**Kick-off: seabed-resident inspection and intervention vehicle**

Our field crews inspect subsea pipelines and wellheads from a ship that waits on the weather. We want an unmanned vehicle that lives on the seabed for months, inspects on its own and does light manual work under remote control. We'll build two a year for our own use.

**Work**
- Depth 3,000 m, in cold sea water.
- 12 hours of mixed work between charges.
- Hold station in a 1.5-knot current from any side, with any one thruster lost.
- A seven-function arm: 40 kg at 1.3 m from its shoulder.
- A five-function grabber: 60 kg at 0.6 m from its shoulder.
- Both hands take the 19 mm handle of ISO 13628-8.
- It flies free, or on a tether that lets it work up to 250 m from the station. Any tether gear on the vehicle must be exchangeable without stripping it.

**Fits**
- The seabed station's inductive outlet gives 2 kW at 600 V.
- The main supply is 148 V DC, as in our spares.
- The ship's crane lifts it with one 9.5 t shackle.

**Limits**
- Stowed: 3.4 m long, 2.0 m wide, 2.2 m high.
- No more than 4.2 t in air; level and slightly buoyant in the sea.
- When lifted, the frame also carries 700 kg of tools hung beneath it.
- A person on deck, or another vehicle, must be able to make it electrically dead from outside.

**Workshop**
We're a plate and machine shop with a small crew of fitters. Two vehicles a year won't carry press tools or injection moulds.

---

## What the sea and the crane ask

- **Pressure:** 3,000 m × 1,025 kg/m³ × 9.81 = 30 MPa. Whatever can run in oil at sea pressure should do so.
- **Current:** the worst flow is diagonal. The hull shows about 5.4 m² to it, so 1.5 knots (0.77 m/s) pushes with ½ × 1,025 × 5.4 × 0.77² = 1.65 kN at a drag coefficient of 1.
- **Lift:** I budget 3.8 t, plus 0.7 t of tools. Doubled for a heaving ship, that's 88 kN on one shackle.
- **Arm:** 40 kg at full stretch is about 570 N m before the arm's own weight.

## Choices that set the layout

| Question | Chosen | Alternative and why it loses |
|---|---|---|
| Horizontal thrust | Eight of 600 N at 45°, two stacked in each corner | Four large ones: with one lost, a single thruster must hold 1.65 kN. That takes a 415 mm duct and over 6 kW each |
| Arm bending joints | 50 mm cylinders at 207 bar, 2.2 kg each | Rotary actuators: a 420 N m one weighs 14.5 kg, and the shoulder needs about twice that torque |
| Batteries | Six pressure-tolerant modules | Dry housings: 436 l of battery would fill 37 pods of the electronics' size |
| Tether | Winch aboard, in a cassette that slides out astern | Winch at the station: the tether drags over the seabed, and every station needs a winch |

Batteries lie low, the winch sits aft between two walls, the pods lie ahead of it, and foam fills the top and flanks. The arms stand on a 20 mm bow plate either side of a camera bay.

## Holding station with one thruster gone

Four thrusters push along any diagonal: 2,400 N, or 1,800 N with one lost, if they push as hard in reverse. The other diagonal's four trim out the yaw at about 150 N each. Four more thrusters stand upright in wells through the foam.

Each motor drives its propeller directly: 12 N m at 1,800 rpm is 2.3 kW. A 250 mm duct ideally needs 1.0 kW for 600 N, so the propeller may be only 45% efficient. Each motor has its own oil, compensator and connector, so a worn seal stops one thruster.

## Torque along the arms

A cylinder pushes with π/4 × 50² × 20.7 MPa = 40.6 kN. Its lever is 45 mm at mid travel and shrinks towards both ends.

| Joint, worst place checked | Needed, N m | Available, N m |
|---|---|---|
| Arm shoulder, lowest | 430 load + about 270 arm | 40.6 kN × 21.2 mm = 860 |
| Arm elbow, folded under a level upper arm, hand bent down | 210 + about 100 | 34.1 kN pull × 13 mm = 440 |
| Forearm roll, hand bent square | 140 + hand | 350 |
| Wrist pitch | 140 + hand | 320 |
| Grabber shoulder | 410 + grabber | 850 |
| Grabber elbow | 210 + hand | 1,000 |

Lock valves hold the cylinders, and all but one use the piston as the end stop. The wrist rolls on an orbital motor: 96 cm³ × 13 MPa / 2π = 199 N m before losses. The jaw's piston sits inside that motor's spindle, so no hose turns with the hand. It closes with 13.3 kN, which leaves about 2 kN from each finger on the handle.

The upper arm's 12 mm plates are tied by a torsion bar. The grabber's cylinders leave no room for one, so its plates are 20 mm.

A stalled cylinder bends a 25 mm pivot pin to 20.3 kN × 18 mm / 1,534 mm³ = 240 MPa, or 290 in the grabber's thicker plates, and two at once load the base pin about twice as hard. Annealed 316 would yield, so the pivot pins are turned from 17-4PH aged to H1150, of 725 MPa, like the cylinders' anchor pins.

## Lifting and floating

The lug is 20 mm plate. The shackle's 32 mm pin bears on it at 88 kN / (32 × 20) = 138 MPa, against a yield of 193. It is welded between the two inner walls, over the centre of mass. Welding softens 5052, so the joints at the lug's 80 mm high ends have to be worked out before the proof lift.

Foam of 0.52 g/cm³ lifts 0.505 kg a litre, so 2.48 m³ gives 1,250 kg. Tie rods with disc springs hold the upper stacks, as depth shrinks them. Six lead weights trim the stern.

## Dry pods, power and the stop

Two pods hold what must stay dry. The tube is 220 mm outside and 182 mm at the seals: 2 × 30.2 × 110² / (110² − 91²) = 191 MPa, against 275 for titanium grade 2. 6061 aluminium is as strong, but months of pitting at the O-ring lands would make it leak.

Six modules give 62.4 kWh, or 5.2 kW for 12 hours. Drawing either of two plugs by its eye, one on each side, opens both poles of every battery.

## Tether cassette

The drum holds 300 m of 10 mm tether. Drum and pulley are both driven, at 260 N m each: 1.1 kN on the full drum and 0.96 kN at the pulley. The pulley swings 13° each way to lay the turns. The cassette runs on grooved plastic rails behind entry ramps, and a floating connector takes up the last misalignment.

## Making two a year

| Pieces | Material | Process and what it asks |
|---|---|---|
| Hull plates, ribs, guards | Aluminium 5052-H32 | Laser cut, mostly welded; flat or simply folded shapes, edges dressed for epoxy |
| Arm link plates and blocks | Aluminium 6061-T6 | Plates laser cut, blocks milled; bores reamed |
| Thruster housings, ducts | 6061-T6, acetal | Turned |
| Propellers | Stainless 316 | Investment cast from printed waxes, keyway broached |
| Pods | Titanium grade 2 | Turned |
| Wrist spindle, wear plates | Stainless 316, 420 | Machined and ground |
| Fairings | ASA, 3–4 mm | Formed over routed tools; each needs a clear pull direction |
| Foam that carries covers | Syntactic foam | Routed and jig-drilled; plain filling slabs bought cut |
| Runners, rails | HDPE | Sawn and milled; slotted holes, as they shrink 0.6% against the frame |
| Fairlead, lamp buckets | PA12 | Printed |

Electric motors, the arms' joint cylinders, valves, sensors, connectors and batteries are bought.

## Hoses and cables

Each arm axis has two hoses. With sensor, drain and lamp lines that makes 22 lines to the arm and 16 to the grabber, in looms with slack loops at the joints. Thruster leads run from one fused, oil-filled box.

## Building it and getting back in

Frame first, then pods, centre batteries and hydraulics, stern and upright thrusters, winch cassette, foam, bow thrusters and covers. The side batteries slide in from astern late on, and the arms are bolted on last. For service the cassette and batteries come out astern. The main roof lifts off with its hatch floats and opens the pump, valves and compensators.

## Check against the brief

The model below doesn't yet have the changes called for here. Thrust both ways, the tether's cut-off and the arms' clearance from the bow knees hold up its release.

| Target | Verdict |
|---|---|
| 3,000 m | To be tested; pod stress 191 of 275 MPa |
| 12 hours | To be tested; about 11 in a steady 1.5-knot diagonal current. Must the 12 hours hold there too? Then it needs at least a seventh battery module, with room and foam for it; what the thrusters draw in reverse must show whether one is enough |
| Current, one thruster lost | Not met as it stands; 1.8 kN against 1.65, but half of a diagonal's thrusters run in reverse, where a duct gives less, and two of them can spare only 75 N each. Ducts and propellers, perhaps with bigger motors, must give 600 N both ways, or more if the hull's drag coefficient proves above 1; a tank must show both. The paid-out tether's drag comes on top and has yet to be calculated |
| Arm | Seven functions; reach met, 1.45 m against 1.3; 40 kg to be tested |
| Grabber | Five functions; reach met, 0.69 m against 0.6; 60 kg to be tested |
| 19 mm handle | Met, fingers with notches 22 mm wide |
| Free flight, or 250 m of tether; exchangeable | Met: own batteries, 300 m less five turns, about 4 m; slides out |
| Station outlet, 148 V | Met in power and voltage: the tether's plug is for 2 kW and 600 V, the batteries for 148 V; a full charge takes at least 31 hours. Which make is the outlet? The plug must be its pair |
| 3.4 × 2.0 × 2.2 m | Met: 3.0 × 1.81 × 1.95 m |
| 4.2 t | Met at the 3.8 t budget; parts add up to about 3.6 t |
| Level, slightly buoyant | To be tested in a tank; estimate 15 kg, before depth shrinks the foam: 2 mm in 400 is about 1.5% by volume, or 38 kg of lift. Work out what denser water gives back, then set the trim weights to suit |
| Shackle, 700 kg of tools | To be tested by proof lift |
| Dead from outside | Met only once the tether is off the station's outlet; missed on it, as tether and charger stay live. The tether's inductive plug must cut the feed there when an isolating plug is drawn or its signal fails; a harmless few volts from that end must carry the signal, so that flat batteries still wake, which has to be tried |
| Months submerged | To be tested; anodes, epoxy and insulating bushes |
| Inspects alone, works by remote control | Not shown yet; sensors, computer and the tether's fibre are aboard, but the software must be written and tried, and the outlet's data link must carry the cameras' pictures |
| Two a year, no press tools or injection moulds | Met; a die for the propellers' waxes would be an injection mould, so these are printed, at a higher price apiece |

Weak spots, still open:
- All twelve thrusters can't run flat out: they'd draw 192 A, and the controller holds the supply to 150 A. It must feed those that hold station first.
- Low and swung far aside, an arm can touch the bow knees. The controller reads the joints' sensors and stops it short of them; if one fails, the pilot must. Before release the knees must be cut back, or the arms given fixed stops.
- The wrist roll has no brake, and the jaws have no position sensor. The roll needs one unless its motor leaks too little for a load to turn it; the jaws need a stroke sensor.

design.py (build123d, millimetres) builds the pieces and their assembly, and ends with product, the parts list, where each made piece names the folder of its shop programs. Its other words: bodies: what moves as one, the first standing still; joins: how the copies of a body hold; joints: a tree, each at 0 in the pose drawn; loops: pins that close a linkage; cables: drawn only; order: each copy with the way it comes from, and how far; show: about six seconds of the product at work; carries: the load of its use; yearly: how many are made in a year; spec: the ratings, loads, sizes and flows of such a product; drives: what moves each axis; tools: tool points with their payload; balances: it walks, flies, swims or balances. Part 1 of 6:

FILE: design.py
"""Seabed-resident inspection and intervention vehicle: twelve thrusters, a seven-function arm, a five-function grabber and a tether module.
+x is aft, +y is starboard. Handed pieces are drawn for port; their starboard twins are mirrored."""
from collections import namedtuple
from contextlib import contextmanager
from functools import cache
from math import asin, atan2, ceil, cos, degrees, hypot, pi, radians, sin, sqrt, tan, tanh

from build123d import *


# ---- Hull lines
BOW_X, STERN_X, HALF_BEAM = -1400, 1500, 900
BAND_Z, DECK_Z, KNUCKLE_Z, BELT_Z, ROOF_Z = 230, 530, 1040, 1240, 1700
STEM_R, STEM_ANGLE, CHEEK_R = 1300, 17.5, 700  # the belt line in plan: stem arc, cheek arc, straight side
TUMBLEHOME, ROOF_R = 10, 200
WAIST, FOOT_OUT = 30, 10  # the side stands inside the belt line at the knuckle, outside it at the deck
RAKE_R, RAKE_Z, STERN_R = 4400, 400, 60
CREASE = [(-700, 1400), (25, 1488), (1420, 1415)]  # x, z of the style line
CREASE_LEAN, CREASE_FALL = 12, 14
SKIN, SEAM = 3, 5
ROOF_GIRTH = 602  # from the belt line over the shoulder to the roof sheets
TUNNEL_LIP, TUNNEL_R = (-915, -344), 600  # the yellow wall runs in at 45 degrees to the bay
SIDE_SEAM_X, SIDE_SKIN = 480, 4
RIM_GAP, BOND_LINE = 1, 0.06  # between a trimmed rim and a deck, and behind a bonded cleat
EYEBROW_R, EYEBROW_NOSE, EYEBROW_X, EYEBROW_FOOT = (70, 116), (28, 16), -1398, 1232  # inside and outside radii, about the sonar heads and of its nose
LAMP_WINDOW = [(372, 270), (520, 385), (650, 380), (690, 160), (620, 80), (490, 70)]  # along the belt line, girth above it
LAMP_SPOT = (565, 228)
CHEEK_RECESS, RECESS_DEPTH, RECESS_RUN = [(722, 180), (824, 195), (836, 345), (692, 362)], 3, 2.5
GUARD_WINDOW = [(790, 0), (1388, 0), (1388, 60), (1350, 470), (1270, 700), (790, 540)]  # x, height over the deck
STEM_RUN = STEM_R * radians(STEM_ANGLE)
BOW_RUN = STEM_RUN + CHEEK_R * radians(90 - STEM_ANGLE)
SIDE_X = BOW_X + STEM_R - (STEM_R - CHEEK_R) * cos(radians(STEM_ANGLE))
BELT_Y = CHEEK_R + (STEM_R - CHEEK_R) * sin(radians(STEM_ANGLE))
UPRIGHT = (ROOF_Z - BELT_Z - ROOF_R * (1 - sin(radians(TUMBLEHOME)))) / cos(radians(TUMBLEHOME))

SCOOP_X, SCOOP_Z, SCOOP_R, SCOOP_DEPTH = 672, (745, 1110), 110, 30
CHIN_Z, BAY_X, BAY_HALF = 1075, -945, 335
LIP_AT, LIP_W, LIP_T, LIP_R, LIP_BEVEL = (318, 794), 34, 20, 8, 9  # the lip of each bow thruster tunnel stands square to its thrusters
LIP_KNEE, LIP_HORN = (205, 120), (98, 264)  # half height and radius of its bends; reach and half height of its horns
CHIN_PLAN, CHIN_ROLLS = [(-1243, -232, 30), (-1335, -385, 35), (-1215, -600, 50), (-950, -315, 40)], (42, 55, 85, 50)
POST_D, POST_L, POST_GIRTH = 20, 100, 586
FLANK_SCREWS_X, FLANK_RIBS_X, FLANK_TENON = (-640, -330, 110, 440, 700), (-520, -220, 80, 270, 600), (26, 43)
PANEL_RIB, PANEL_RIBS_AT = (85, 440), [(45, -400), (45, -110), (67, 0), (90, 240), (90, 360), (90, 480)]
CHIN_POST, CHIN_POST_D, GUARD_POST = (-1190, 420), 40, (114, 345)
PILLAR_FORE, PILLAR_AFT = (1064, 930, -140, 240), (1212, 1300, -20, 110)  # each edge along the belt line at foot and head; the height and run of its flare
PILLAR_CROWN, PILLAR_FADE = (34, 62, -400, 300), (1, 0, -80, 65)
PILLAR_SCREWS, PILLAR_POSTS, WELL_DRAFT = (-130, -392, -660), ((975, 42), (1291, 91)), 70  # each screw lies on the flat of a shallow, formed well
STANCHIONS, STANCHION_W = {"Fore stanchion": (1117, -11), "Stanchion": (1176, 30)}, 36  # where each crosses the belt line, and its turn from square to it
PILLAR_TAB, GUARD_PAD_X, GUARD_PAD_SCREWS = ((-880, -775), (DECK_Z - 50, DECK_Z - 1)), 826, (234, 327)
CLEAT_T, CLEAT_SLOPES = 20, {"Foot cleat": (WAIST + FOOT_OUT) / (KNUCKLE_Z - DECK_Z), "Head cleat": WAIST / (BELT_Z - KNUCKLE_Z), "Side cleat": (WAIST - 8) / (BELT_Z - KNUCKLE_Z)}

PLATE, FLOOR_Z, HULL_HALF, HULL_FORE, HULL_AFT = 10, 60, 794, -1040, 1400
BOW_PLATE, WALL_Y, WALL_FORE, FLOAT_JOINT_X = 20, 270, -930, 485
RUNNER_Y, RUNNER_W, RUNNER_T, RUNNER_X = 815, 130, 25, (-1060, 1500)
STRIP_SHRINK, STRIP_SPARE = 0.006, 1  # the share of their length that runners and rails lose against the frame, cold and deep; what their slots have to spare
FEET_X, FEET_Y, FOOT = (-790, -15, 760, 1450), 812, (90, 56, 35)  # each reaches in under the hull's side
BAND_T, BAND_PITCH, BAND_MID, BAND_SCREWS, BAND_FORE = 3, 742, 275, (231, 344, 457), -1115
BAND_CORNER = [(-840, -HALF_BEAM), (-950, -HALF_BEAM, 200), (BAND_FORE, -760, 160), (BAND_FORE, -335)]
SKIRT_T, SKIRT_PITCH, SKIRT_MID, SKIRT_SCREWS = 6, 727, 145, (206, 92, 212)
RIB_T, BOW_RIBS_Y, STERN_RIB_Y, KNEES_Y = 20, (-390, -280, 280, 390), 560, (-690, -350, 350, 690)
WINCH_FLOOR_Z, ANODE_SCREWS = 355, (-110, 110)
LIFT_X, LIFT_Z, LIFT_T = 175, 1630, 20  # an eye for a 9.5 t shackle, sunk in the roof over the centre of mass
TRIM_X, TRIM_Y = 1285, (260, 450, 640)  # they bring it level and just buoyant in the sea

# ---- Floats: rigid syntactic foam for 3,000 m, cast in colour. Every slab that carries a cover's posts is routed from a cast block and jig-drilled here,
# as its holes set the cover; the filling slabs between them come cut and proved at 375 bar from the foam's maker.
FOAM_DENSITY = 0.52  # g/cm3
SLAB, SLAB_INSETS, FORE_JOINT_X, WING_LAYERS = 100, (45, 62, 78, 130), -280, ("lower", None, "upper", "top")
TIE_D, TIE_HOLE, TIE_SLEEVE, TIE_SPRING, WINCH_SLAB = 10, 26, (25.4, 7.5, 396), 12, 90
HATCH_X, HATCH_HALF, LIFT_WELL, WALKWAY_T = (-790, -160), 275, 460, 8
FLANK_POSTS, BILGE_POSTS, BILGE_FLOAT_X = [(-560, 420), (110, 720), (620, 420), (950, 520)], [(-540, 220), (-10, 220)], (-640, 90)
TIES = dict(fore=[(-900, 420), (-480, 420)], mid=[(110, 200)], wing=[(700, 520), (1080, 520)], winch=[(700, 0), (1250, 0)])

# ---- Thrusters
BOW_HUB, STERN_HUB, THRUSTER_Z, THRUSTER_PITCH = (-897, -581), (1385, -590), 815, 288
SHAFTS, SHAFT_D = [(-80, 428), (300, 428)], 290  # wells of the vertical thrusters
MOTOR_D, STATOR_D, CAP_T, MOTOR_BOLTS, NOSE_D, NOSE_Z, HOUSING_END = 120, 100, 14, 55, 70, 122, 150
STATOR_Z, ROTOR_D, SHAFT_SEAT, ROTOR_SEAT, REAR_BEARING_Z = (42, 118), 66, 20, 24, 28
DUCT_Z, DUCT_BORE, DUCT_D, PROP_D, PROP_Z, BLADE_Z = (75, 200), 250, 280, 244, 153, 169
END_TURNS, SEAL_L, SHAFT_END, YOKE_HOLE = 5, 14, 186, 96
HUB_D, HUB_SEAT, HUB_END, SPIDER_T, SPIDER_ARM, SPIDER_ARMS = 48, 19.96, 187, 15, 12, (0, 120, 240)
KEY, KEY_L, KEY_Z, KEY_DEPTHS = 6, 22, 170, (3.5, 2.8)  # DIN 6885 A; its seats in shaft and hub
BAR_X, BAR, BAR_BOLTS_Y, BAR_SPIGOT, YOKE_T = -1020, 60, (-250, -170, 170, 250), 24, 15
GUARD_T, GUARD_BAR, GUARD_PITCH, GUARD_FOOT, STAY_T, STAY_TOE = 8, 8, 72, 54, 15, 15

# ---- Arm and grabber
ARM_X, ARM_Y, ARM_Z, SHOULDER, ARM_PARK = -1157, 540, 275, (100, 15), 10
UPPER_ARM, GRABBER_LINK, GRABBER_LEAN, FOREARM_OFFSET, FOREARM = 600, 335, 9, 140, 525
LINK_T, LINK_GAP, BLOCK_W, CLEVIS, PIN_D, BUSH_D, EYE_D, PIN_HEAD, PIN_FLOAT = 12, 86, 82, 25, 25, 30, 20, 31, 0.8
SIDE_PLATES = {"Upper arm plate": LINK_T, "Grabber plate": 20}  # the grabber's cylinders leave no room for a torsion bar, so its plates are thick enough to bear the twist
TORSION_X, TORSION_Y, TORSION_SCREWS = (66, 564), (32, 57), (81, 133, 185, 445, 497, 549)  # behind the upper arm's slots
ARM_SLOTS = [((x, -2 if 170 < x < 400 else -26), (x + 32, 26)) for x in range(75, 500, 52)]
LINK_ANODES = {"Upper arm plate": (300, -40), "Grabber plate": (172, -27)}
JAW_PIN_D, DOWEL_SEAT, FINGER_SEAT, TIE_SEAT = 14, 19.96, 13.97, 9.97  # seats are reamed under size for m6 dowels
LEVER, ANCHOR, YAW_ANCHOR, ARM_ELBOW_ANCHOR_Y = 45, (236, 35), (-237.5, 25), -34
SHOULDER_LEVER, YAW_LEVER, ELBOW_LEVER, KNUCKLE_LEVER = -61.5, 94, 21.9, 48.5  # degrees
RAM_SHUT, RAM_STROKE, RAM_BORE, BARREL_D, ROD_D = 195, 81, 50, 58, 20  # at 207 bar 40.6 kN out, 34.1 kN in; the piston is its joint's end stop
RAM_PISTON = (33, 55)  # its faces from the anchor, with the cylinder shut
RAM_RELIEF = ((-72, 72), (-28, 28))  # where a base cylinder swings in the bow plate
RAM_PORTS, BANJO = (44, 94, 144), (14, 18, 11)  # along the barrel, on its open side; a banjo's size, height and its hose's height
DRUM_D, DRUM_ENDS, TUBE_D, TUBE_BORE, TUBE_TOP, TUBE_SLOT = 150, (35, -200), 110, 80, 215, 214
KNUCKLE, KNUCKLE_T, WRIST_D, WRIST_L, WRIST_BOLTS = 54, 13, 110, 150, 48
HAND_LAMPS, BRACKET_Z, BRACKET_T = {"Port": (112, 164, 86), "Starboard": (24, 85, 48)}, 100, 4  # from a bracket's seat: across to its leg, and along and out to its lamp
FINGER_PIVOT, FINGER_L, FINGER_T, JAW_STROKE, JAW_SET = (34, 215), 140, 10, 28, 5  # a 19 mm ISO 13628-8 handle lies in the notch

# ---- Inside the wrists: an orbital motor whose valve spool is the spindle, a rotary union and the jaw's cylinder
GEAR_D, STAR_D, GEAR_Z, LOBES, GEAR_BOLTS, END_COVER_T, WEAR_PLATE_T = 81, 58, (21, 34), 7, 33.5, 12, 6
OIL_WAY, PORT_WAY, VALVE_R, VALVE_Z, DRAIN_X, PLUG_L = 4, 3, 27, 57, -37.5, 4
SPOOL_D, SPOOL_Z, SPOOL_PLAY, SPOOL_BORE_END, SPOOL_GROOVES, SPOOL_SLOT = 40, (41, 77), 0.04, 73, (46, 68), (6, 10, 2.5)  # a slot's width, run and depth
SPLINE, SPLINE_Z, SPLINE_HOLE = (12, 10.2, 12.5), (58, 72), (21, 79)  # teeth, root and tip radius; the hole under it and its end
MAGNET_RING, UNION_D, UNION_Z, UNION_SEALS, JAW_GALLERIES, SEAL_GROOVE = (60, 66), 70, 82, (87, 98, 109), (92.5, 103.5), (3.2, 3.75)  # grooves to ISO 7425-1
JAW_BORE, JAW_ROD, JAW_FLOOR, PISTON_L, JAW_WAY_R, ROD_EYE = 38, 25, 100, 10, 23.5, (10, -25, 16)  # the eye's thickness and its ends, from the pin
GLAND_D, GLAND_TOP, GLAND_RING_Z, ROD_SEAL, WRIST_BEARING = 40, 162, 146, (33, 6), 34
PORT_FLAT, PORT_FLAT_Z, PROBE_AT, DRAIN_AT, FITTING_L = 52, (37, 113), (-9, 79), (9, 79), 16
ROLL_PORTS, JAW_PORTS = list(zip((6, 0), SPOOL_GROOVES)), list(zip((0, -9), JAW_GALLERIES))
GEAR_FLOOR, BEARING_Z, SPINDLE_END, JAW_STOP = GEAR_Z[1] + WEAR_PLATE_T, WRIST_L - WRIST_BEARING, WRIST_L - 0.2, JAW_FLOOR + PISTON_L + JAW_STROKE

# ---- Tether module and inboard equipment
CASSETTE_X, CASSETTE_Z, CASSETTE_GAP, CASSETTE_HALF = (16, 1400), (372, 1150), 300, 259
DRUM_AT, PULLEY_AT, REEL_D, REEL_CORE, REEL_W, AXLE = (1040, 700), (445, 705), 550, 250, 264, 40
TETHER_D, WOUND_D = 10, 470  # 300 m, wound loosely at 72 percent
PLUG_Z, LATCH_AT, DOCK_PROBES, PROBE_HOLE = 975, (200, 915), [(200, 915), (200, 460)], 44
CHEEK_T, HUB_DEPTH, PULLEY_R = 12, 33, PLUG_Z - PULLEY_AT[1]
CRADLE_X, CRADLE_GAP, CRADLE_BLOCK, SWING = (225, 665), 56, (80, 40), 13  # the pulley's foot swings 121 each way, the end turns lie at 127
SPOOLER_X, SPOOLER_HALF, SPOOLER_BOLTS, OUTPUT_BOLTS, TRUNNION_BOLTS = (192, 680), 75, 58, 24, 26
ROLLER_D, PINCH, HOLDER_Z = 50, 0.5, (28, 50)
BELL_R, BELL_ANGLE, BELL_THROAT, BELL_WALL, BELL_MOUTH, MAGNET = 150, 80, 8, 8, 30, (273, 320)  # the tether bends round 15 diameters
RAIL, RAIL_X, GROOVE, RAMP, NOSE = (25, 55), (10, HULL_AFT), (17, 16), (95, 35, 60), (120, 50)  # the module's floor has 3 of play to each side and 6 above
RAIL_SCREWS = (-600, -200, 200, 600)  # from a rail's middle
MODULE_BOX, CHARGER_AT, MODULE_ANODE, CASSETTE_WAY = (260, 110, 50), (745, 720), (745, 640), (125, 975, 110, 130, 30)
BATTERY, BATTERY_SKID, BATTERY_Z, CHOCK = (600, 440, 275), 484, 75, (25, 160, 40)
SIDE_LANE, CHOCK_Y, CHOCK_PIN = (WALL_Y + HULL_HALF) / 2, 600, (10, 50)
BATTERIES = [(-550, -SIDE_LANE), (-550, SIDE_LANE), (440, 0), (1040, 0), (1010, -SIDE_LANE), (1010, SIDE_LANE)]
BATTERY_RAILS = {"Side battery rail": (22, (-880, HULL_AFT), 6), "Centre battery rail": (40, (110, HULL_AFT), 4)}  # width, ends, screws
POD_D, POD_BORE, POD_L, POD_AT, POD_CAP, POD_BOLTS, CRADLES_X = 220, 180, 520, (-780, 113, 680), 30, 100, (-690, -350)
CANS_Y = (-195, -65, 65, 195)  # the oil compensators
BUS_X, POWER_Z, SIGNAL_Z, GALLERY_Z = -120, 1100, 1190, 1180  # junction boxes; the cable gallery over the flank floats
HOSE_WAY, GALLERY, DECK_WAY = (ARM_Y + 130, 300, 56), (-255, 1182.5, 250, 65, 25), (-865, 0, 70, 520, 35)  # cable ways: middle, size, radius
HOSE_D, HOSE_PITCH, HOSE_BEND, LOOM_OUT, VALVE_PORTS = 6, 6.5, 40, 84, 16  # DN3 hose for 400 bar; a loom's way beside a link; pitch of the valve pack's ports
BOARD, BOARD_HOLES, BOARD_X, UNITS_X, SLUNG_X, POD_WAYS = (120, 90), (110, 80), 110, (255, 385), (195, 85, 137), 58
POWER_SOCKETS = {"J1": (-53, -2), "J11": (-53, 13), **{f"J{k + 2}": (16 * k - 38, 38) for k in range(6)}, "J12": (54, 16), "J14": (-22, -40), "J8": (-10, -40), "J10": (2, -40), "J13": (20, -40), "J9": (32, -40)}
VALVE_SOCKETS = {"J1": (-54, -12), "J2": (-36, 38), **{f"J{k + 3}": (28 * k - 31, -38) for k in range(3)}, "J7": (18, 38)}

# ---- Sensors
SONAR_AT, PAN_X, CAMERA_Z, MAST_X, HOOP, HOOP_Y = (126, 1215), -1140, 950, -580, (400, 235, 20), 103
BOW_LAMP, SCANNER_AT, BEACON_AT, DOWNLIGHT = (300, 267), (-200, 140), (-1060, 165), (-1120, 235)
PAN_SHAFT, PAN_WAY, TILT_Y, CAMERA_EARS, CAMERA_FOOT, HANGER_DROP = 56, 20, 80, 43, 6, 50
SCANNER_DIP, SCANNER_OUT, SCANNER_EARS = 30, 40, 100  # its fan lies athwart and cuts the seabed 1.7 flying heights ahead

PITCH = {3: 0.5, 4: 0.7, 5: 0.8, 6: 1, 8: 1.25, 10: 1.5, 12: 1.75, 16: 2, 24: 3}
CLEARANCE = {3: 3.4, 4: 4.5, 5: 5.5, 6: 6.6, 8: 9, 10: 11, 12: 13.5, 16: 17.5}
LENGTHS = (6, 8, 10, 12, 16, 20, 25, 30, 35, 40, 45, 50, 55, 60, 65, 70, 80, 90, 100, 110, 120, 130, 140, 150)
CAP_HEADS = {3: 5.5, 4: 7, 5: 8.5, 6: 10, 8: 13, 10: 16, 12: 18}
SLEEVES = {6: (8.5, 9, 13), 8: (11, 14, 22)}  # a sleeve's shank, its hole in the cover, its flange
# What is captive under a screw's head: its diameter and thickness, and the length of a sleeve
COLLARS = {(8, "washer"): (16, 1.6, 0), (10, "washer"): (20, 2, 0), (8, "large washer"): (30, 3, 0), (6, "bonded seal"): (11, 1, 0),
           **{(d, kind): (SLEEVES[d][2], 1, t) for d in SLEEVES for kind, t in (("sleeve", SKIN), ("long sleeve", SKIRT_T))}}
BUTTON_HEADS = {6: (10.5, 3.3), 8: (14, 4.4), 10: (17.5, 5.5)}


UP, DOWN, AFT, FORE, PORT, STARBOARD = (Vector(v) for v in ((0, 0, 1), (0, 0, -1), (1, 0, 0), (-1, 0, 0), (0, -1, 0), (0, 1, 0)))
BASE = (Align.CENTER, Align.CENTER, Align.MIN)


def outline(corners, radius=0):
    """A face through corners (x, y) or (x, y, radius); a radius given for all rounds the others."""
    points, edges, ends = [Vector(c[0], c[1]) for c in corners], [], []
    for k, p in enumerate(points):
        a, b = (points[k - 1] - p).normalized(), (points[(k + 1) % len(points)] - p).normalized()
        r, half = corners[k][2] if len(corners[k]) > 2 else radius, radians(a.get_angle(b)) / 2
        r = r if half < 1.569 else 0
        ends.append((p + a * r / tan(half), p + (a + b).normalized() * r * (1 / sin(half) - 1) if r else p, p + b * r / tan(half)))
    for k, (start, mid, end) in enumerate(ends):
        if (end - start).length > 1e-6:
            edges.append(Edge.make_three_point_arc(start, mid, end))
        if (ends[(k + 1) % len(ends)][0] - end).length > 1e-6:
            edges.append(Edge.make_line(end, ends[(k + 1) % len(ends)][0]))
    face = Face(Wire(edges))
    return face if face.normal_at().Z > 0 else -face


def shifted(line, by):
    """An open line of corners (x, y[, radius]) moved square to its left, its radii kept concentric."""
    points, out = [Vector(c[0], c[1]) for c in line], []
    lefts = [UP.cross(b - a).normalized() for a, b in zip(points, points[1:])]
    for c, p, a, b in zip(line, points, [lefts[0], *lefts], [*lefts, lefts[-1]]):
        q = p + (a + b) * by / (1 + a.dot(b))
        out.append((q.X, q.Y, c[2] - by * (1 if a.cross(b).Z > 0 else -1) if len(c) > 2 and c[2] else 0))
    return out


def strip(line, thickness):
    """The section of a bent sheet that lies on the left of a line."""
    return outline([*shifted(line, 0), *shifted(line, thickness)[::-1]])


def spun(corners, edge=0.5):
    """Revolves corners (r, z) about z; outside corners get a lead-in chamfer unless they are marked (r, z, 0)."""
    points, broken = [Vector(c[0], c[1]) for c in corners], []
    hand = sum(a.cross(b).Z for a, b in zip(points, points[1:] + points[:1]))
    for k, p in enumerate(points):
        a, b = points[k - 1] - p, points[(k + 1) % len(points)] - p
        size = corners[k][2] if len(corners[k]) > 2 else edge
        square = size and p.X > 0 and b.cross(a).Z * hand > 0 and abs(a.get_angle(b) - 90) < 1 and min(a.length, b.length) > 3 * size
        broken += [p + a.normalized() * size, p + b.normalized() * size] if square else [p]
    revolve(Plane.XZ * outline([(p.X, p.Y) for p in broken]), Axis.Z)


def sleeve(bore_d, outer_d, z0, z1, edge=0.5):
    spun([(bore_d / 2, z0), (outer_d / 2, z0), (outer_d / 2, z1), (bore_d / 2, z1)], edge)


def rod(d, z0, z1, mode=Mode.ADD, at=Location()):
    with Locations(at * Pos(0, 0, z0)):
        Cylinder(d / 2, z1 - z0, align=BASE, mode=mode)


def block(xs, ys, zs, mode=Mode.ADD, radius=0):
    extrude(Pos(0, 0, zs[0]) * panel_of(xs, ys, radius), zs[1] - zs[0], UP, mode=mode)


def panel_of(xs, ys, radius=0):
    return outline([(xs[0], ys[0]), (xs[1], ys[0]), (xs[1], ys[1]), (xs[0], ys[1])], radius)


def disc(x, y, d):
    return Face(Wire.make_circle(d / 2, Plane((x, y, 0))))


def slot(a, b, width):
    way = (Vector(b) - Vector(a)).normalized() * width / 2
    side = UP.cross(way)
    corners = [Vector(a) - way - side, Vector(b) + way - side, Vector(b) + way + side, Vector(a) - way + side]
    return outline([(p.X, p.Y) for p in corners], width / 2)


def plate(face, thickness, *openings):
    extrude(face.cut(*openings) if openings else face, thickness, UP)


def twin(place):
    """The starboard place that mirrors a port one."""
    p = Plane(place)
    flip = lambda v: Vector(v.X, -v.Y, v.Z)
    return Plane(flip(p.origin), flip(p.x_dir), flip(p.z_dir)).location


def handed(port_piece):
    with BuildPart() as part:
        add(mirror(port_piece, Plane.XZ, mode=Mode.PRIVATE))
    return part.part


# ---- The hull's surface
def belt(u):
    """Point and outward normal of the belt line, u from the stem along the port side."""
    a = min(abs(u), STEM_RUN) / STEM_R
    t = a + min(max(abs(u) - STEM_RUN, 0), BOW_RUN - STEM_RUN) / CHEEK_R
    x = BOW_X + STEM_R * (1 - cos(a)) + CHEEK_R * (cos(a) - cos(t)) + max(abs(u) - BOW_RUN, 0)
    hand = -1 if u >= 0 else 1
    return Vector(x, hand * (STEM_R * sin(a) + CHEEK_R * (sin(t) - sin(a)))), Vector(-cos(t), hand * sin(t))


def along(x):
    return BOW_RUN + x - SIDE_X


def skin_at(u, v):
    """The hull's tangent plane at u along the belt line and v above it (as girth) or below it."""
    point, out = belt(u)
    lean = radians(TUMBLEHOME)
    if v >= 0:
        slope = lean + min(max(v - UPRIGHT, 0) / ROOF_R, pi / 2 - lean)
        inset = min(v, UPRIGHT) * sin(lean) + ROOF_R * (cos(lean) - cos(slope)) + max(v - UPRIGHT - ROOF_R * (pi / 2 - lean), 0)
        rise = min(v, UPRIGHT) * cos(lean) + ROOF_R * (sin(slope) - sin(lean))
    elif v > KNUCKLE_Z - BELT_Z:
        slope = -atan2(WAIST, BELT_Z - KNUCKLE_Z)
        inset, rise = v * tan(slope), v
    else:
        slope = atan2(WAIST + FOOT_OUT, KNUCKLE_Z - DECK_Z)
        inset, rise = WAIST + (BELT_Z + v - KNUCKLE_Z) * tan(slope), v
    return Plane(point - out * inset + UP * (BELT_Z + rise), UP.cross(out), out * cos(slope) + UP * sin(slope))


def hull_section(wall):
    """Half the midship section, outward from the belt line and up, a wall inside the skin."""
    foot = FOOT_OUT + (WAIST + FOOT_OUT) * 100 / (KNUCKLE_Z - DECK_Z)
    line = shifted([(foot, DECK_Z - 100), (-WAIST, KNUCKLE_Z, 150), (0, BELT_Z, 100),
                    (-(ROOF_Z - BELT_Z) * tan(radians(TUMBLEHOME)), ROOF_Z, ROOF_R), (10 - CHEEK_R, ROOF_Z)], wall)
    return outline([*line, (10 - CHEEK_R, line[0][1])])


def station(u):
    point, out = belt(u)
    return Plane(point, out, out.cross(UP))


@cache
def bow_body(wall):
    stem = Axis((BOW_X + STEM_R, 0, 0), UP)
    point, out = belt(STEM_RUN)
    with BuildPart() as bow:
        revolve(station(STEM_RUN) * hull_section(wall), Axis(point - out * CHEEK_R, UP), 90 - STEM_ANGLE)
        extrude(station(BOW_RUN) * hull_section(wall), 500, AFT)
        mirror(about=Plane.XZ)
        revolve(station(-STEM_RUN) * hull_section(wall), stem, 2 * STEM_ANGLE)
    return bow.part


@cache
def cheek_body(wall):
    """The bow, with the shallow recess abaft the port floodlight."""
    flat = skin_at(*(sum(c) / len(c) for c in zip(*CHEEK_RECESS)))
    mouth = [(*xyz(flat.to_local_coords(skin_at(u, v).origin))[:2], 29) for u, v in CHEEK_RECESS]
    rims = [flat * Pos(0, 0, z) * outline(shifted([mouth[-1], *mouth, mouth[0]], -z * RECESS_RUN - wall * hypot(1, RECESS_RUN))[1:-1]) for z in (-11, 2)]
    with BuildPart() as recess:
        loft(rims, ruled=True)
        add(bow_body(wall + RECESS_DEPTH), mode=Mode.SUBTRACT)
    return bow_body(wall) - recess.part


def stern_x(z):
    return STERN_X - RAKE_R + sqrt(RAKE_R ** 2 - (z - RAKE_Z) ** 2)


@cache
def side_body(wall):
    """The port side abaft the cheek, with its raked, rounded stern and the style line."""
    with BuildPart() as side:
        extrude(Pos(-400, 0, 0) * (station(BOW_RUN) * hull_section(wall)), 3000, AFT)
        with Locations(Pos(STERN_X - RAKE_R, 0, RAKE_Z) * Rot(90, 0, 0)):
            Cylinder(RAKE_R - wall, 2000, rotation=(0, 0, 180), mode=Mode.INTERSECT)
        stern = side.faces().sort_by(Axis.X)[-1]
        fillet([e for e in stern.edges() if e.center().Z > DECK_Z - 60 and e.center().Y < CHEEK_R - BELT_Y - 20], STERN_R - wall)
        fall, lean = radians(CREASE_FALL), radians(CREASE_LEAN)
        ledge = Vector(0, sin(fall), -cos(fall))
        crest = [skin_at(along(x), (z - BELT_Z) / cos(radians(TUMBLEHOME))).origin + Vector(0, cos(fall), sin(fall)) * wall - ledge * 30 for x, z in CREASE]
        arc = Edge.make_three_point_arc(*crest)
        crest = [arc @ 0 - (arc % 0) * 200, arc @ 0, arc @ 1, arc @ 1 + (arc % 1) * 150]
        ramp = Shell([Face.extrude(e, ledge * 400) for e in (Edge.make_line(crest[0], crest[1]), arc, Edge.make_line(crest[2], crest[3]))])
        facet = Plane(Vector(0, -BELT_Y - 1, BELT_Z) + Vector(0, cos(lean), -sin(lean)) * wall, AFT, (0, -cos(lean), sin(lean)))
        hollow = [Solid.extrude(f, PORT * 300) for f in ramp.faces()]
        add(split(hollow[0].fuse(*hollow[1:]), facet, Keep.TOP, mode=Mode.PRIVATE), mode=Mode.SUBTRACT)
        low, high = (skin_at(along(SCOOP_X), z - BELT_Z).origin + PORT * (SCOOP_R - depth) for z, depth in zip(SCOOP_Z, (0, SCOOP_DEPTH)))
        with BuildSketch(Plane(high, AFT, AFT.cross(high - low))):
            SlotCenterPoint((0, -200), (0, 0), 2 * (SCOOP_R + wall))
            split(bisect_by=Plane.YZ)
        revolve(axis=Axis(high, high - low), mode=Mode.SUBTRACT)
    return side.part


def tunnel_foot(angle, run):
    """A point of the yellow wall's foot and the way out there: at an angle round its bend, and run along the tangent."""
    corner = TUNNEL_LIP[0] + BELT_Y + FOOT_OUT + TUNNEL_LIP[1]
    centre = Vector(corner + TUNNEL_R * tan(radians(22.5)), TUNNEL_R - BELT_Y - FOOT_OUT)
    out = Vector(-cos(radians(angle)), -sin(radians(angle)))
    return centre + out * TUNNEL_R + UP.cross(out) * run, out


def tunnel_rows():
    """Planes and profiles of the yellow wall: from the lip of the bay, past the bow thrusters, to the seam; it leans out to the belt line."""
    rows = [(45, run) for run in (-720, -560, -400, -240, -110)] + [(a, 0) for a in (45, 56, 67, 78, 90)] + [(90, run) for run in range(120, 900, 120)]
    line = [belt(u)[0] for u in range(0, 3000, 10)]
    for angle, run in rows:
        foot, out = tunnel_foot(angle, run)
        ahead = UP.cross(out)
        a, b = next((a, b) for a, b in zip(line, line[1:]) if (b - foot).dot(ahead) >= 0)
        reach = (a + (b - a) * ((foot - a).dot(ahead) / (b - a).dot(ahead)) - foot).dot(out) - 8
        lean, knuckle = (WAIST + FOOT_OUT) / (KNUCKLE_Z - DECK_Z), KNUCKLE_Z + 0.2 * min(reach + FOOT_OUT + 8, 400)
        waist = -lean * (knuckle - DECK_Z)
        yield Plane(foot, out, out.cross(UP)), [(110 * lean, DECK_Z - 110), (waist, knuckle, 90), (reach + (reach - waist) * 100 / (BELT_Z - knuckle), BELT_Z + 100)]


def tunnel_wall():
    with BuildPart() as wall:
        loft([Plane(SIDE_PULL).to_local_coords(plane * strip(line, SIDE_SKIN)) for plane, line in tunnel_rows()])
    return wall.part


@cache
def chin_body(wall):
    """A tub under the brow; each side of its plan rolls under by its own amount."""
    plan = [*[(x, -y, r) for x, y, r in CHIN_PLAN[::-1]], *CHIN_PLAN]
    rolls = [*CHIN_ROLLS[:0:-1], *CHIN_ROLLS, CHIN_ROLLS[0]]
    points = [Vector(x, y) for x, y, _ in plan]
    lefts = [UP.cross(b - a).normalized() for a, b in zip(points, points[1:] + points[:1])]
    rows = [(z, 0) for z in range(BELT_Z + 30, CHIN_Z + 90, -15)] + [(CHIN_Z + 90 - (90 - wall) * sin(radians(a)), 1 - cos(radians(a))) for a in range(0, 91, 10)]
    sections = []
    for z, share in rows:
        insets = [wall + 0.08 * (BELT_Z - z) * (1 - share) + (roll - wall) * share for roll in rolls]
        corners = []
        for k, (x, y, r) in enumerate(plan):
            a, b, da, db = lefts[k - 1], lefts[k], insets[k - 1], insets[k]
            turn = a.cross(b).Z
            corners.append((x + (da * b.Y - db * a.Y) / turn, y + (db * a.X - da * b.X) / turn, r - (wall if turn > 0 else -wall) * (1 - share)))
        sections.append(Pos(0, 0, z) * outline(corners))
    with BuildPart() as body:
        loft(sections)
    return body.part


@cache
def bay_body(wall):
    """The back of the camera bay, which sweeps forward to the band at its foot."""
    with BuildPart() as body:
        with Locations((BAY_X + wall + 50, 0, 880)):
            Box(100, 2 * BAY_HALF + 80, 800)
        with BuildSketch(Plane.YZ.offset(BAY_X + wall)):
            with Locations((0, 345)):
                RectangleRounded(2 * BAY_HALF - 16 - 0.83 * wall, 600 - 0.83 * wall, 190 - 0.41 * wall)
        extrude(amount=-160, taper=45)
        with Locations((BAY_X, 0, 880)):
            Box(400, 900, 800, mode=Mode.INTERSECT)
    return body.part


def pillar_point(u, v):
    """A round post that is fullest at the knuckle and flares into the hood."""
    fore, aft, crown, fade = (foot + (head - foot) * (1 + tanh((v - at) / run)) / 2 for foot, head, at, run in (PILLAR_FORE, PILLAR_AFT, PILLAR_CROWN, PILLAR_FADE))
    across = (2 * u - fore - aft) / (aft - fore)
    return skin_at(u, v).origin + belt(u)[1] * crown * fade * (1 - (1 + fade) * tanh(0.55 * across ** 2))


@cache
def pillar_normal(u, v):
    return (pillar_point(u + 1, v) - pillar_point(u - 1, v)).cross(pillar_point(u, v + 15) - pillar_point(u, v - 15)).normalized()


def stanchion_plane(piece):
    u, turn = STANCHIONS[piece]
    return Plane(station(u).location * Rot(0, turn, 0))


@cache
def pillar_wells(stanchion=None):
    """The floors of the wells over a stanchion, or of the two above the belt line."""
    if not stanchion:
        return [skin_at(u, v).offset(-1.5).location for u, v in PILLAR_POSTS]
    plane, u, floors = stanchion_plane(stanchion), STANCHIONS[stanchion][0], []
    for v in PILLAR_SCREWS:
        for _ in range(12):
            u += plane.to_local_coords(pillar_point(u, v)).Z
        slant = pillar_normal(u, v).dot(plane.z_dir)
        floors.append(facing(pillar_point(u, v), pillar_normal(u, v) - plane.z_dir * slant) * Pos(0, 0, -0.8 - 9 * abs(slant)))
    return floors


@cache
def pillar_body(wall):
    rows = [[pillar_point(u, v) - pillar_normal(u, v) * wall for v in range(-780, 261, 40)] for u in range(800, 1461, 20)]
    draft = radians(WELL_DRAFT)
    with BuildPart() as body:
        add(Solid.extrude(Face.make_surface_from_array_of_points(rows, 0.05, min_deg=3), Vector(PANELS["Pillar"].pull) * -400))
        for d, places in ((8, pillar_wells()), *((6, pillar_wells(piece)) for piece in STANCHIONS)):
            floor = SLEEVES[d][2] / 2 + 2 + wall * tan(pi / 4 - draft / 2)
            with Locations(*(place * Pos(0, 0, -wall) for place in places)):
                Cone(floor, floor + 12 * tan(draft), 12, align=BASE, mode=Mode.SUBTRACT)
    return body.part


Panel = namedtuple("Panel", "body rim pull spin windows", defaults=[()])


def seam(*corners):
    """Points on the hull along straight runs between corners (u, v)."""
    runs = []
    for (u0, v0), (u1, v1) in zip(corners, corners[1:] + corners[:1]):
        count = max(2, round(hypot(u1 - u0, v1 - v0) / 45))
        runs.append([skin_at(u0 + (u1 - u0) * k / count, v0 + (v1 - v0) * k / count).origin for k in range(count + 1)])
    return runs


def forming_plane(panel):
    """Where a panel lies on its tool: z is the pull."""
    points = [p for run in panel.rim for p in run]
    pull = Vector(panel.pull).normalized()
    return Plane(sum(points, Vector()) / len(points), UP.cross(pull), pull).location * Rot(0, 0, panel.spin)


def trim_line(runs, place, radius=6):
    """Seams as seen along the pull, with rounded corners."""
    flat = Plane(place)
    face = Face(Wire([Edge.make_spline([(q.X, q.Y, 0) for q in map(flat.to_local_coords, run)]) for run in runs]))
    sharp = [v for v in face.vertices() if 15 < Vector.get_angle(*(e % (0 if (e @ 0 - Vector(v)).length < 0.01 else 1) for e in face.edges() if e.distance_to(v) < 0.01)) < 165]
    return face.fillet_2d(radius, sharp)


def on_tool(panel, wall):
    return Plane(forming_plane(panel)).to_local_coords(panel.body(wall))


def trim_face(panel):
    place = forming_plane(panel)
    return Face(trim_line(panel.rim, place).outer_wire(), [trim_line(window, place, radius).outer_wire() for window, radius in panel.windows])


def formed(name, piece):
    panel = PANELS[name]
    with BuildPart() as part:
        extrude(Pos(0, 0, -200) * trim_face(panel), 400, UP)
        add(on_tool(panel, 0), mode=Mode.INTERSECT)
        add(on_tool(panel, SKIN), mode=Mode.SUBTRACT)
        drill(piece)
    return part.part


def seen(*corners):
    """Seams between corners (x, z) on the side."""
    return seam(*((along(x), z - BELT_Z) for x, z in corners))


def round_the_stern(girths):
    """Points half way round the stern's edge radius."""
    points = []
    for v in girths:
        at = skin_at(along(1300), v)
        inside = at.origin - at.z_dir * STERN_R
        rake = Vector(sqrt((RAKE_R - STERN_R) ** 2 - (inside.Z - RAKE_Z) ** 2), 0, inside.Z - RAKE_Z)
        point = Vector(STERN_X - RAKE_R + rake.X, inside.Y, inside.Z) + (at.z_dir + rake.normalized()).normalized() * STERN_R
        points.append(point if v > 0 else Vector(point.X, point.Y, at.origin.Z))
    return points


def stern_rim(corners, girths):
    """Seams through corners (u, v), closed by the stern's edge."""
    edge = round_the_stern(girths)
    runs = seam((along(edge[-1].X - 45), girths[-1]), *corners, (along(edge[0].X - 45), girths[0]))[:-1]
    return [[edge[-1], *runs[0][1:]], *runs[1:-1], [*runs[-1][:-1], edge[0]], edge]


G, TOP = SEAM / 2, ROOF_GIRTH


def over_the_eyebrow():
    """The brow's edge round the port sonar head, from the crown down to the belt line."""
    (y, z), r, lean = SONAR_AT, EYEBROW_R[1] + SEAM - 1, radians(TUMBLEHOME)
    foot = asin((BELT_Z - z) / r)
    arc = [(y + r * cos(a), z + r * sin(a) - BELT_Z) for a in (foot + (pi / 2 - foot) * k / 6 for k in range(6, -1, -1))]
    return [(STEM_R * asin(aside / (STEM_R - up * tan(lean))), abs(up) / cos(lean)) for aside, up in arc]


def brow_rim():
    arch = over_the_eyebrow()
    edge = [arch[0], arch[-1], (392 - G, 0), (296 - G, 213), (280 - G, TOP)]
    runs = seam(*edge, *((-u, v) for u, v in edge[::-1]))
    runs[0], runs[-2] = [skin_at(u, v).origin for u, v in arch], [skin_at(-u, v).origin for u, v in arch[::-1]]
    return runs


def pillar_rim():
    """Its leading edge sweeps down from the hood in one curve."""
    front = [(856, -14), (925, -32), (980, -95), (1020, -220), (1052, -452), (1063, -708)]
    runs = seam(front[0], front[-1], (1210, -708), (1218, -4), (1292 - G, -2), (1400 - G, 190 - G), (1100, 112 - G), (852 + G, 8 - G))
    return [[skin_at(u, v).origin for u, v in front], *runs[1:]]


PANELS = {
    "Brow": Panel(bow_body, brow_rim(), (-0.80, 0, 0.60), 35),
    "Cheek": Panel(cheek_body, seam((392 + G, 0), (850 - G, 0), (864 - G, 220), (895 - G, TOP), (280 + G, TOP), (296 + G, 213)), (-0.63, -0.50, 0.59), 40, [(seam(*LAMP_WINDOW), 60)]),
    "Shoulder": Panel(bow_body, seam((851 + G, 10 + G), (1100, 112 + G), (1400 - G, 192 + G), (1245 - G, 350), (1110 - G, TOP), (895 + G, TOP), (864 + G, 220)), (-0.24, -0.77, 0.59), 35),
    "Pillar": Panel(pillar_body, pillar_rim(), (-0.22, -0.97, 0.06), 25),
    "Upper flank": Panel(side_body, seam((1295 + G, 3), (2601 - G, 3), (2606 - G, 252), (2790 - G, TOP), (1113 + G, TOP), (1248 + G, 350), (1403 + G, 192)), (0, -0.78, 0.62), 12),
    "Quarter": Panel(side_body, stern_rim([(2790 + G, TOP), (2606 + G, 252), (2601 + G, 0), (2612 + G, -36), (2827, -84 + G), (3130, 26 + G), (along(1216), 2)], range(2, TOP + 1, 25)), (0.12, -0.84, 0.53), 30),
    "Rear flank": Panel(side_body, seen((SIDE_SEAM_X - 10, DECK_Z), (800, DECK_Z), (800, 1058), (1255, 1210), (1171, 1262), (872, 1154 - G), (655 - G, 1202 - G), (644 - G, 1238), (SIDE_SEAM_X - 7, 1238), (SIDE_SEAM_X + 2, KNUCKLE_Z)), (0, -1, 0), 20),
    "Stern post": Panel(side_body, stern_rim([(along(1222), -4), (along(1264), -32), (along(1340), -240), (along(1378), -710)], [-710, *range(-676, 0, 28)]), (0.3, -0.95, 0), 20),
}
SIDE_PULL = Rot(0, 0, -17) * Plane.XZ.location  # the side panel's ends are trimmed square to this
LAMP_PLACE = skin_at(*LAMP_SPOT).location


# ---- The layout: where each copy stands, how it comes in, and the holes that its fasteners need
Bore = namedtuple("Bore", "at way d depth tapped")
COPIES, HOLES, SCREWS, JOINS, JOINTS, LOOPS, DRIVES, TOOLS, ORDER = {}, {}, {}, [], [], [], [], [], [[]]
MOTORS = []
PORTS = {}  # where a cable or hose ends: its body, and a place whose z points out along it


def xyz(v):
    return [round(c, 10) + 0.0 for c in Vector(v)]


def facing(point, way, x=None):
    return Plane(origin=Vector(point), x_dir=x, z_dir=Vector(way)).location


def lying(z):
    return Pos(0, 0, z)


def lengthwise(y):
    """A plate drawn in x and z, from y toward port."""
    return Plane.XZ.offset(-y).location


def athwart(x):
    """A plate drawn in y and z, from x aft."""
    return Plane.YZ.offset(x).location


def axis_of(place):
    return Plane(place).z_dir


def enter(piece, place, body):
    name = f"{piece}-{1 + sum(c[0] == piece for c in COPIES.values())}"
    COPIES[name] = (piece, place, body)
    return name


def step(names, way, travel, **more):
    straight = {} if "path" in more or "in_place" in more else {"from": xyz(way), "travel": travel}
    ORDER[-1].append({"put": names, **straight, **more})


def put(piece, place, way=UP, travel=300, body="hull", joins=(), how="weld", **more):
    name = enter(piece, place, body)
    step([name], way, travel, **more)
    JOINS.extend([name, other, how] for other in joins)
    return name


def put_unit(parts, way, travel=200, **more):
    """The fixed and the moving part of one bought unit: (piece, place, body) each."""
    names = [enter(*part) for part in parts]
    step(names, way, travel, **more)
    return names


@contextmanager
def bench(name, way, travel, **more):
    """What is put inside is built aside and then brought in as one."""
    ORDER.append([])
    yield
    steps = ORDER.pop()
    ORDER[-1].append({"group": name, "steps": steps})
    step(["@" + name], way, travel, **more)


def bore(copy, place, d, start, depth, tapped=False):
    """A hole in a copy's piece, running against the z of place from start."""
    piece, stands, _ = COPIES[copy]
    local = Plane(stands.inverse() * place)
    new = Bore(local.origin - local.z_dir * start, -local.z_dir, d, depth, tapped)
    same = lambda b: b.d == d and (b.at - new.at).cross(b.way).length < 0.05 and abs(b.way.dot(new.way)) > 0.999 and (b.at - new.at).length < min(depth, b.depth) - 0.4
    if not any(map(same, HOLES.setdefault(piece, []))):
        HOLES[piece].append(new)


def screw(d, place, through, into, grip, hold=None, head="Cap", sunk=0, via=None, collar=None):
    """A screw whose head or captive collar bears at place; it passes grip and holds about hold deep. via: its further way out."""
    across, under, _ = COLLARS[d, collar] if collar else (CAP_HEADS[d], 0, 0)
    length = min(LENGTHS, key=lambda n: abs(n - under - grip - (hold or 1.5 * d) - 0.1))
    piece = f"{head} screw M{d}x{length}" + (f" with {collar}" if collar else "")
    SCREWS[piece] = (head, d, length, collar)
    for copy in through:
        bore(copy, place, CLEARANCE[d], -1, grip + 2)
    if sunk:
        bore(through[0], place, across + 1.5, -sunk - 1, sunk + 1)
    bore(into, place, d, grip, length - under - grip + 2 * PITCH[d], True)
    way_in = {"path": [xyz(leg) for leg in (axis_of(place) * (length + d + 4), *via)]} if via else {}
    return put(piece, place * Pos(0, 0, under), axis_of(place), length + sunk + 10, COPIES[into][2], **way_in)


def cover_screw(d, place, cover, into, hold=13, t=SKIN, via=None):
    """Its captive sleeve takes the pull through a plastic cover, which would creep under it; the cover is free to grow and shrink under the flange."""
    bore(cover, place, SLEEVES[d][1], -1, t + 2)
    screw(d, place, [], into, t, hold, "Button", via=via, collar="sleeve" if t == SKIN else "long sleeve")


def bores(piece):
    return HOLES.get(piece, [])


def drill(piece):
    """Cuts the piece's fastener holes; a tapped one runs on three pitches at the core size."""
    sizes = {}
    for b in bores(piece):
        core = [(round(b.d - PITCH[b.d] + 0.001, 1), b.depth + 3 * PITCH[b.d])] if b.tapped else []
        for size in [(b.d, b.depth), *core]:
            sizes.setdefault(size, []).append(Plane(b.at, z_dir=b.way).location)
    for (d, depth), places in sizes.items():
        with Locations(*places):
            Cylinder(d / 2, depth, align=BASE, mode=Mode.SUBTRACT)
            if "float" in piece:
                with Locations((0, 0, depth)):
                    Cone(d / 2, 0, 0.3 * d, align=BASE, mode=Mode.SUBTRACT)


def screw_slots(piece, way, middle=0):
    """The mouths of a long polyethylene strip's screw holes: slots along it, the longer the further they lie from its middle."""
    holes = {round(b.at.dot(way) - middle): b for b in bores(piece)}
    travel = lambda off: ceil(abs(off) * STRIP_SHRINK) + STRIP_SPARE
    return [Plane(b.at, way, b.way) * slot((-travel(off), 0), (travel(off), 0), b.d) for off, b in holes.items()]


def cut_slots(piece, way, middle=0):
    for mouth in screw_slots(piece, way, middle):
        extrude(mouth, bores(piece)[0].depth, mouth.normal_at(), mode=Mode.SUBTRACT)


def joint(name, on, moves, place, kind="hinge", span=None, **more):
    JOINTS.append({"name": name, "type": kind, "on": on, "moves": moves, "at": xyz(place.position), "axis": xyz(axis_of(place)), **({"range": list(span)} if span else {}), **more})


def drive(name, by, rated, peak, speed, brake=True):
    DRIVES.append({"joint": name, "by": by, "rated": rated, "peak": peak, "speed": speed, "brake": brake})


def polar(radius, angle):
    return radius * cos(radians(angle)), radius * sin(radians(angle))


def round_about(place, radius, angles, z=0, flip=False):
    return [place * Pos(*polar(radius, a), z) * Rot(180 * flip, 0, 0) for a in angles]


def both(place):
    return [place, twin(place)]


def mirrored(points):
    return [(x, s * y) for x, y in points for s in ((-1, 1) if y else (1,))]


FLIP = Rot(180, 0, 0)
HANDS = ("Port", "Starboard")
FLOOR_TOP, DECK_UNDER, UPPER_TOP = FLOOR_Z + PLATE, DECK_Z - PLATE, BELT_Z + PLATE
BOW_FACE = HULL_FORE - BOW_PLATE
BAND_RIBS_X = [-852, *(BAND_MID + k * BAND_PITCH + s * BAND_SCREWS[0] for k in (-1, 0, 1) for s in (-1, 1))]


def lay_frame():
    f = {"floor": put("Floor", lying(FLOOR_Z))}
    f["low"] = [put("Keel wall", lengthwise(y), joins=[f["floor"]]) for y in (-WALL_Y, WALL_Y + PLATE)]
    f["shelf"] = put("Winch floor", lying(WINCH_FLOOR_Z), joins=f["low"])
    f["sides"] = [put("Hull side", lengthwise(y), joins=[f["floor"]]) for y in (PLATE - HULL_HALF, HULL_HALF)]
    f["bow"] = put("Bow plate", athwart(BOW_FACE), joins=[f["floor"], *f["sides"], *f["low"]])
    f["deck"] = put("Main deck", lying(DECK_UNDER), joins=[f["bow"], *f["sides"], *f["low"]])
    f["ribs"] = {(x, s): put("Band rib", facing((x - s * RIB_T / 2, s * HULL_HALF, DECK_UNDER), AFT * s, STARBOARD * s), STARBOARD * s, joins=[side, f["deck"]])
                 for s, side in zip((-1, 1), f["sides"]) for x in BAND_RIBS_X}
    f["bow ribs"] = {y: put("Bow rib", facing((BOW_FACE, y - RIB_T / 2, DECK_UNDER), STARBOARD, FORE), FORE, joins=[f["bow"], f["deck"]]) for y in BOW_RIBS_Y}
    f["stern ribs"] = [put("Stern rib", facing((STERN_X - BAND_T, s * STERN_RIB_Y - RIB_T / 2, DECK_UNDER), STARBOARD, FORE), AFT, joins=[f["deck"]]) for s in (-1, 1)]
    for y in KNEES_Y:
        put("Bow knee", facing((BOW_FACE, y - PLATE / 2, FLOOR_TOP), STARBOARD, FORE), FORE, joins=[f["bow"]])
    f["wedges"] = [put("Scanner wedge", facing((BOW_FACE, SCANNER_AT[0] + dy - RIB_T / 2, SCANNER_AT[1]), STARBOARD, FORE), FORE, joins=[f["bow"]]) for dy in (-SCANNER_EARS, SCANNER_EARS)]
    f["walls"] = [put("Bay side", lengthwise(y), joins=[f["deck"]]) for y in (-WALL_Y, WALL_Y + PLATE)]
    f["fore"] = put("Fore bulkhead", athwart(WALL_FORE - 12), joins=[f["deck"], *f["walls"]])
    f["mid"] = put("Mid bulkhead", athwart(-20), joins=[f["deck"], *f["walls"]])
    f["yokes"] = [put("Stern yoke", at * Pos(0, 0, -YOKE_T), joins=[f["deck"]]) for at in both(STERN_PAIR)]
    lug = put("Lift lug", athwart(LIFT_X - LIFT_T / 2), joins=f["walls"])
    f["upper"] = put("Upper deck", lying(BELT_Z), UP, 500, joins=[*f["walls"], f["fore"], f["mid"], *f["yokes"], lug])
    f["stays"] = {(piece, s): put(piece.replace("guard", "stay"), stay_place(piece, s), DOWN, 60, joins=[f["upper"]]) for piece in HUNG_GUARDS for s in (-1, 1)}
    f["posts"] = [put("Chin post", Pos(x, y, BELT_Z) * FLIP, DOWN, 30, joins=[f["upper"]]) for x, y in mirrored([CHIN_POST])]
    f["isolator lugs"] = [put("Isolator lug", at * Pos(0, 0, -ISOLATOR_L - RIB_T), DOWN, 60, joins=[f["upper"]]) for at in both(ISOLATOR_PLACE)]
    for piece, place in [("Gallery grommet", lengthwise(y) * Pos(*GALLERY[:2])) for y in (-WALL_Y, WALL_Y + PLATE)] + [("Deck grommet", Pos(*DECK_WAY[:2], DECK_UNDER))] \
            + [("Hose grommet", athwart(BOW_FACE) * Pos(s * HOSE_WAY[0], HOSE_WAY[1])) for s in (-1, 1)]:
        put(piece, place, in_place="opened")
    f["sonar"] = put("Sonar plate", athwart(SONAR_BACK - PLATE), FORE, joins=[f["upper"]])
    for s in (-1, 1):
        runner = put("Runner", Pos(0, s * RUNNER_Y, FLOOR_Z - RUNNER_T / 2) * Rot(90 + 90 * s, 0, 0), DOWN)
        for x in FEET_X:
            foot = put("Foot", Pos(x, s * FEET_Y, FOOT[2] / 2), DOWN)
            for dx in (-25, 25):
                screw(10, facing((x + dx, s * FEET_Y, 17), DOWN), [foot, runner], f["floor"], FLOOR_Z - 17, 10, sunk=17, collar="washer")
        for x in (-700, 900):
            anode = put("Anode", facing((x, s * 250, FLOOR_Z), DOWN, AFT), DOWN)
            for dx in ANODE_SCREWS:
                screw(10, facing((x + dx, s * 250, FLOOR_Z - 6), DOWN), [anode], f["floor"], 6, 10)
        for y in TRIM_Y:
            weight = put("Trim weight", facing((TRIM_X, s * y, FLOOR_Z), DOWN, AFT), DOWN)
            for dx in (-70, 70):
                screw(8, facing((TRIM_X + dx, s * y, FLOOR_Z - 31), DOWN), [weight], f["floor"], 31, 9, sunk=11)
    return f

def lay_thruster(name, at, yoke, yoke_t):
    """Direct drive in oil: 12 N m and 2.3 kW at 1,800 rpm, about 600 N of thrust; the 66 x 66 rotor has 27 kPa of air-gap shear.
    Each motor has its own oil and compensator behind a water-blocked connector, so a worn seal stops one thruster only."""
    out, rotor = axis_of(at), name + " rotor"
    with bench(name, out, 260):
        housing = put("Thruster housing", at, out)
        stator = put("Thruster stator", at, -out, 150, joins=[housing], how="glue")
        with bench(name + " shaft", -out, 200):
            shaft = put("Thruster shaft", at, out, body=rotor)
            magnets = put("Thruster rotor", at, -out, 120, rotor, [shaft], "glue")
            for z, way in ((REAR_BEARING_Z, -out), (NOSE_Z, out)):
                rings = put_unit([("Thruster bearing outer", at * Pos(0, 0, z), "hull"), ("Thruster bearing inner", at * Pos(0, 0, z), rotor)], way, 80)
                JOINS.append([rings[1], shaft, "press"])
        put("Seal sleeve", at, out, 70, rotor, [shaft], "glue")
        put("Thruster seal", at * Pos(0, 0, HOUSING_END - SEAL_L), out, 60, joins=[housing], how="press")
        put("Propeller key", at * KEY_SEAT, Plane(at).x_dir, 20, rotor)
        with bench(name + " cap", -out, 60):
            cap = put("Thruster cap", at, out)
            put("Thruster O-ring", at * Pos(0, 0, CAP_T + 6), in_place="opened")
            board = put("Servo drive", at * Pos(0, 0, CAP_T + 12), out, 40)
            for place in round_about(at, 35, (90, 270), CAP_T + 18):
                screw(3, place, [board], cap, 6, 6)
            place = round_about(at, 32, [180], 0, True)[0]
            bore(cap, place, 12, 0, CAP_T + 16, True)
            put("Small connector", place, -out, 30)
            bore(cap, at * FLIP, 12, 0, CAP_T + 14, True)
            put("Thruster compensator", at * FLIP, -out, 30)
            bleed = round_about(at, 32, [0], 0, True)[0]
            bore(cap, bleed, 6, 0, CAP_T + 16, True)
            screw(6, bleed, [], cap, 0, 11, collar="bonded seal")
            bore(board, bleed, 6, CAP_T + 11, 8)
        for place in round_about(at, MOTOR_BOLTS - 0.5, (90, 270), 4.5, True):
            screw(4, place, [cap], housing, CAP_T - 4.5, 6.5, sunk=4.5)
        spider = put("Duct spider", at * Pos(0, 0, NOSE_Z), out, 80)
        for place in round_about(at, MOTOR_BOLTS, (60, 180, 300), NOSE_Z + SPIDER_T):
            screw(5, place, [spider], housing, SPIDER_T, 10)
        duct = put("Duct", at, out, 150)
        for angle in SPIDER_ARMS:
            screw(6, radial(at, angle, DUCT_D / 2, NOSE_Z + SPIDER_T / 2), [duct], spider, (DUCT_D - DUCT_BORE) / 2, 10, "Button")
        put("Propeller", at, out, 80, rotor)
        screw(8, at * Pos(0, 0, HUB_END), [], shaft, HUB_END - SHAFT_END, 12, "Button", collar="large washer")
    for place in round_about(at, MOTOR_BOLTS, (0, 120, 240), -yoke_t, True):
        screw(5, place, [yoke, cap], housing, yoke_t + CAP_T, 11)
    PORTS[name] = ("hull", at * Pos(-32, 0, -28) * FLIP)
    MOTORS.append(at)
    joint(name, "hull", rotor, at)
    drive(name, [stator, magnets], 12, 16, 10800, False)


def lay_pair(name, at, yoke):
    for level, dz in (("lower", -1), ("upper", 1)):
        lay_thruster(f"{name} {level} thruster", at * Pos(dz * THRUSTER_PITCH / 2, 0, 0), yoke, YOKE_T)


def lay_pin(at, body, kind="Pivot", t=LINK_T):
    """A headed pin through both side plates, closed by a cap that seats on the pin however thick the plates come."""
    half = LINK_GAP / 2 + t
    pin = put(f"{kind} pin" if t == LINK_T else f"Long {kind.lower()} pin", at * Pos(0, 0, half), axis_of(at), 130, body)
    cap = put("Pin cap", at * Pos(0, 0, -half - PIN_FLOAT) * FLIP, -axis_of(at), 20, body)
    screw(8, at * Pos(0, 0, -half - PIN_FLOAT - 4) * FLIP, [cap], pin, 4, 12, "Button")


def lay_bushes(at, block):
    for turn in (at, at * FLIP):
        put("Pivot bush", turn * Pos(0, 0, BLOCK_W / 2), axis_of(turn), 30, COPIES[block][2], [block], "press")


def lay_ram(name, anchor, lever, on, block, way, ports):
    """A cylinder from its anchor on one link to a dowel in the next link's block; both places have the pins' axis as z. ports: the side that its banjos face."""
    line = lever.position - anchor.position
    across = axis_of(anchor) * (1 if line.cross(axis_of(anchor)).dot(ports) > 0 else -1)
    barrel, rod = (facing(p.position, line, across) for p in (anchor, lever))
    parts = put_unit([("Cylinder barrel", barrel, name + " barrel"), ("Cylinder rod", rod, name + " rod")], way, 120)
    put("Lever dowel", lever * Pos(0, 0, -40), axis_of(lever), 90, COPIES[block][2], [block], "press")
    PORTS[name] = (name + " barrel", barrel)
    joint(name + " anchor", on, name + " barrel", anchor)
    joint(name + " ram", name + " barrel", name + " rod", barrel, "slide", (round(RAM_SHUT - line.length, 1), round(RAM_SHUT + RAM_STROKE - line.length, 1)))
    LOOPS.append({"between": [name + " rod", COPIES[block][2]], "at": xyz(lever.position), "axis": xyz(axis_of(lever))})
    return parts


def lay_anode(place, guarded, hold):
    """The bushes insulate link from link and keep the blocks off the pins; plates, forearm and hands have an anode each, on a bare thread."""
    anode = put("Button anode", place, axis_of(place), 20, COPIES[guarded][2])
    screw(6, place * Pos(0, 0, 4), [anode], guarded, 4, hold, "Button")


def lay_sides(piece, at, anchors, body):
    """Anchor blocks (placed at their pins) and the two side plates that are screwed to them; the upper arm's are tied by a torsion bar too."""
    out, t = axis_of(at), SIDE_PLATES[piece]
    clear = lambda a: Plane(a).x_dir * 38 if piece == "Upper arm plate" else Plane(at).y_dir * (60 if (at.inverse() * a).position.Y > 0 else -60)
    blocks = [put("Anchor block", a, body=body, path=[xyz(clear(a)), xyz(out * 200)]) for a in anchors]
    plates = {}
    for s in (1, -1):
        plates[s] = plate = put(piece, at * Pos(0, 0, s * (LINK_GAP + t) / 2 - t / 2), out * s, 60, body)
        for a, block in zip(anchors, blocks):
            for y in (-13, 13):
                screw(8, facing((a * Pos(31, y)).position + out * s * (LINK_GAP / 2 + t), out * s), [plate], block, t, 13, "Button")
    for a in anchors:
        lay_pin(a, body, "Anchor", t)
    face = lambda x, y, s: facing((at * Pos(x, y, s * (LINK_GAP / 2 + t))).position, out * s)
    if piece == "Upper arm plate":
        bar = put("Torsion bar", at * Pos(0, sum(TORSION_Y) / 2), Plane(at).y_dir, 40, body)
        for x, s in mirrored([(x, 1) for x in TORSION_SCREWS]):
            screw(10, face(x, sum(TORSION_Y) / 2, s), [plates[s]], bar, t, 18, "Button")
    for s, plate in plates.items():
        lay_anode(face(*LINK_ANODES[piece], s), plate, t)


def radial(place, angle, radius, z):
    """A place on a round piece's side, facing out."""
    return place * Rot(0, 0, angle) * Pos(radius, 0, z) * Rot(0, 90, 0)


def wrist_port(case, y, z):
    return radial(case * Pos(0, y), 180, PORT_FLAT, z)


def lay_oil_way(copy, place, depth):
    """A drilling whose mouth is plugged."""
    bore(copy, place, OIL_WAY, 0, depth)
    put("Expander plug", place * Pos(0, 0, -0.3), axis_of(place), 10, COPIES[copy][2], [copy], "press")
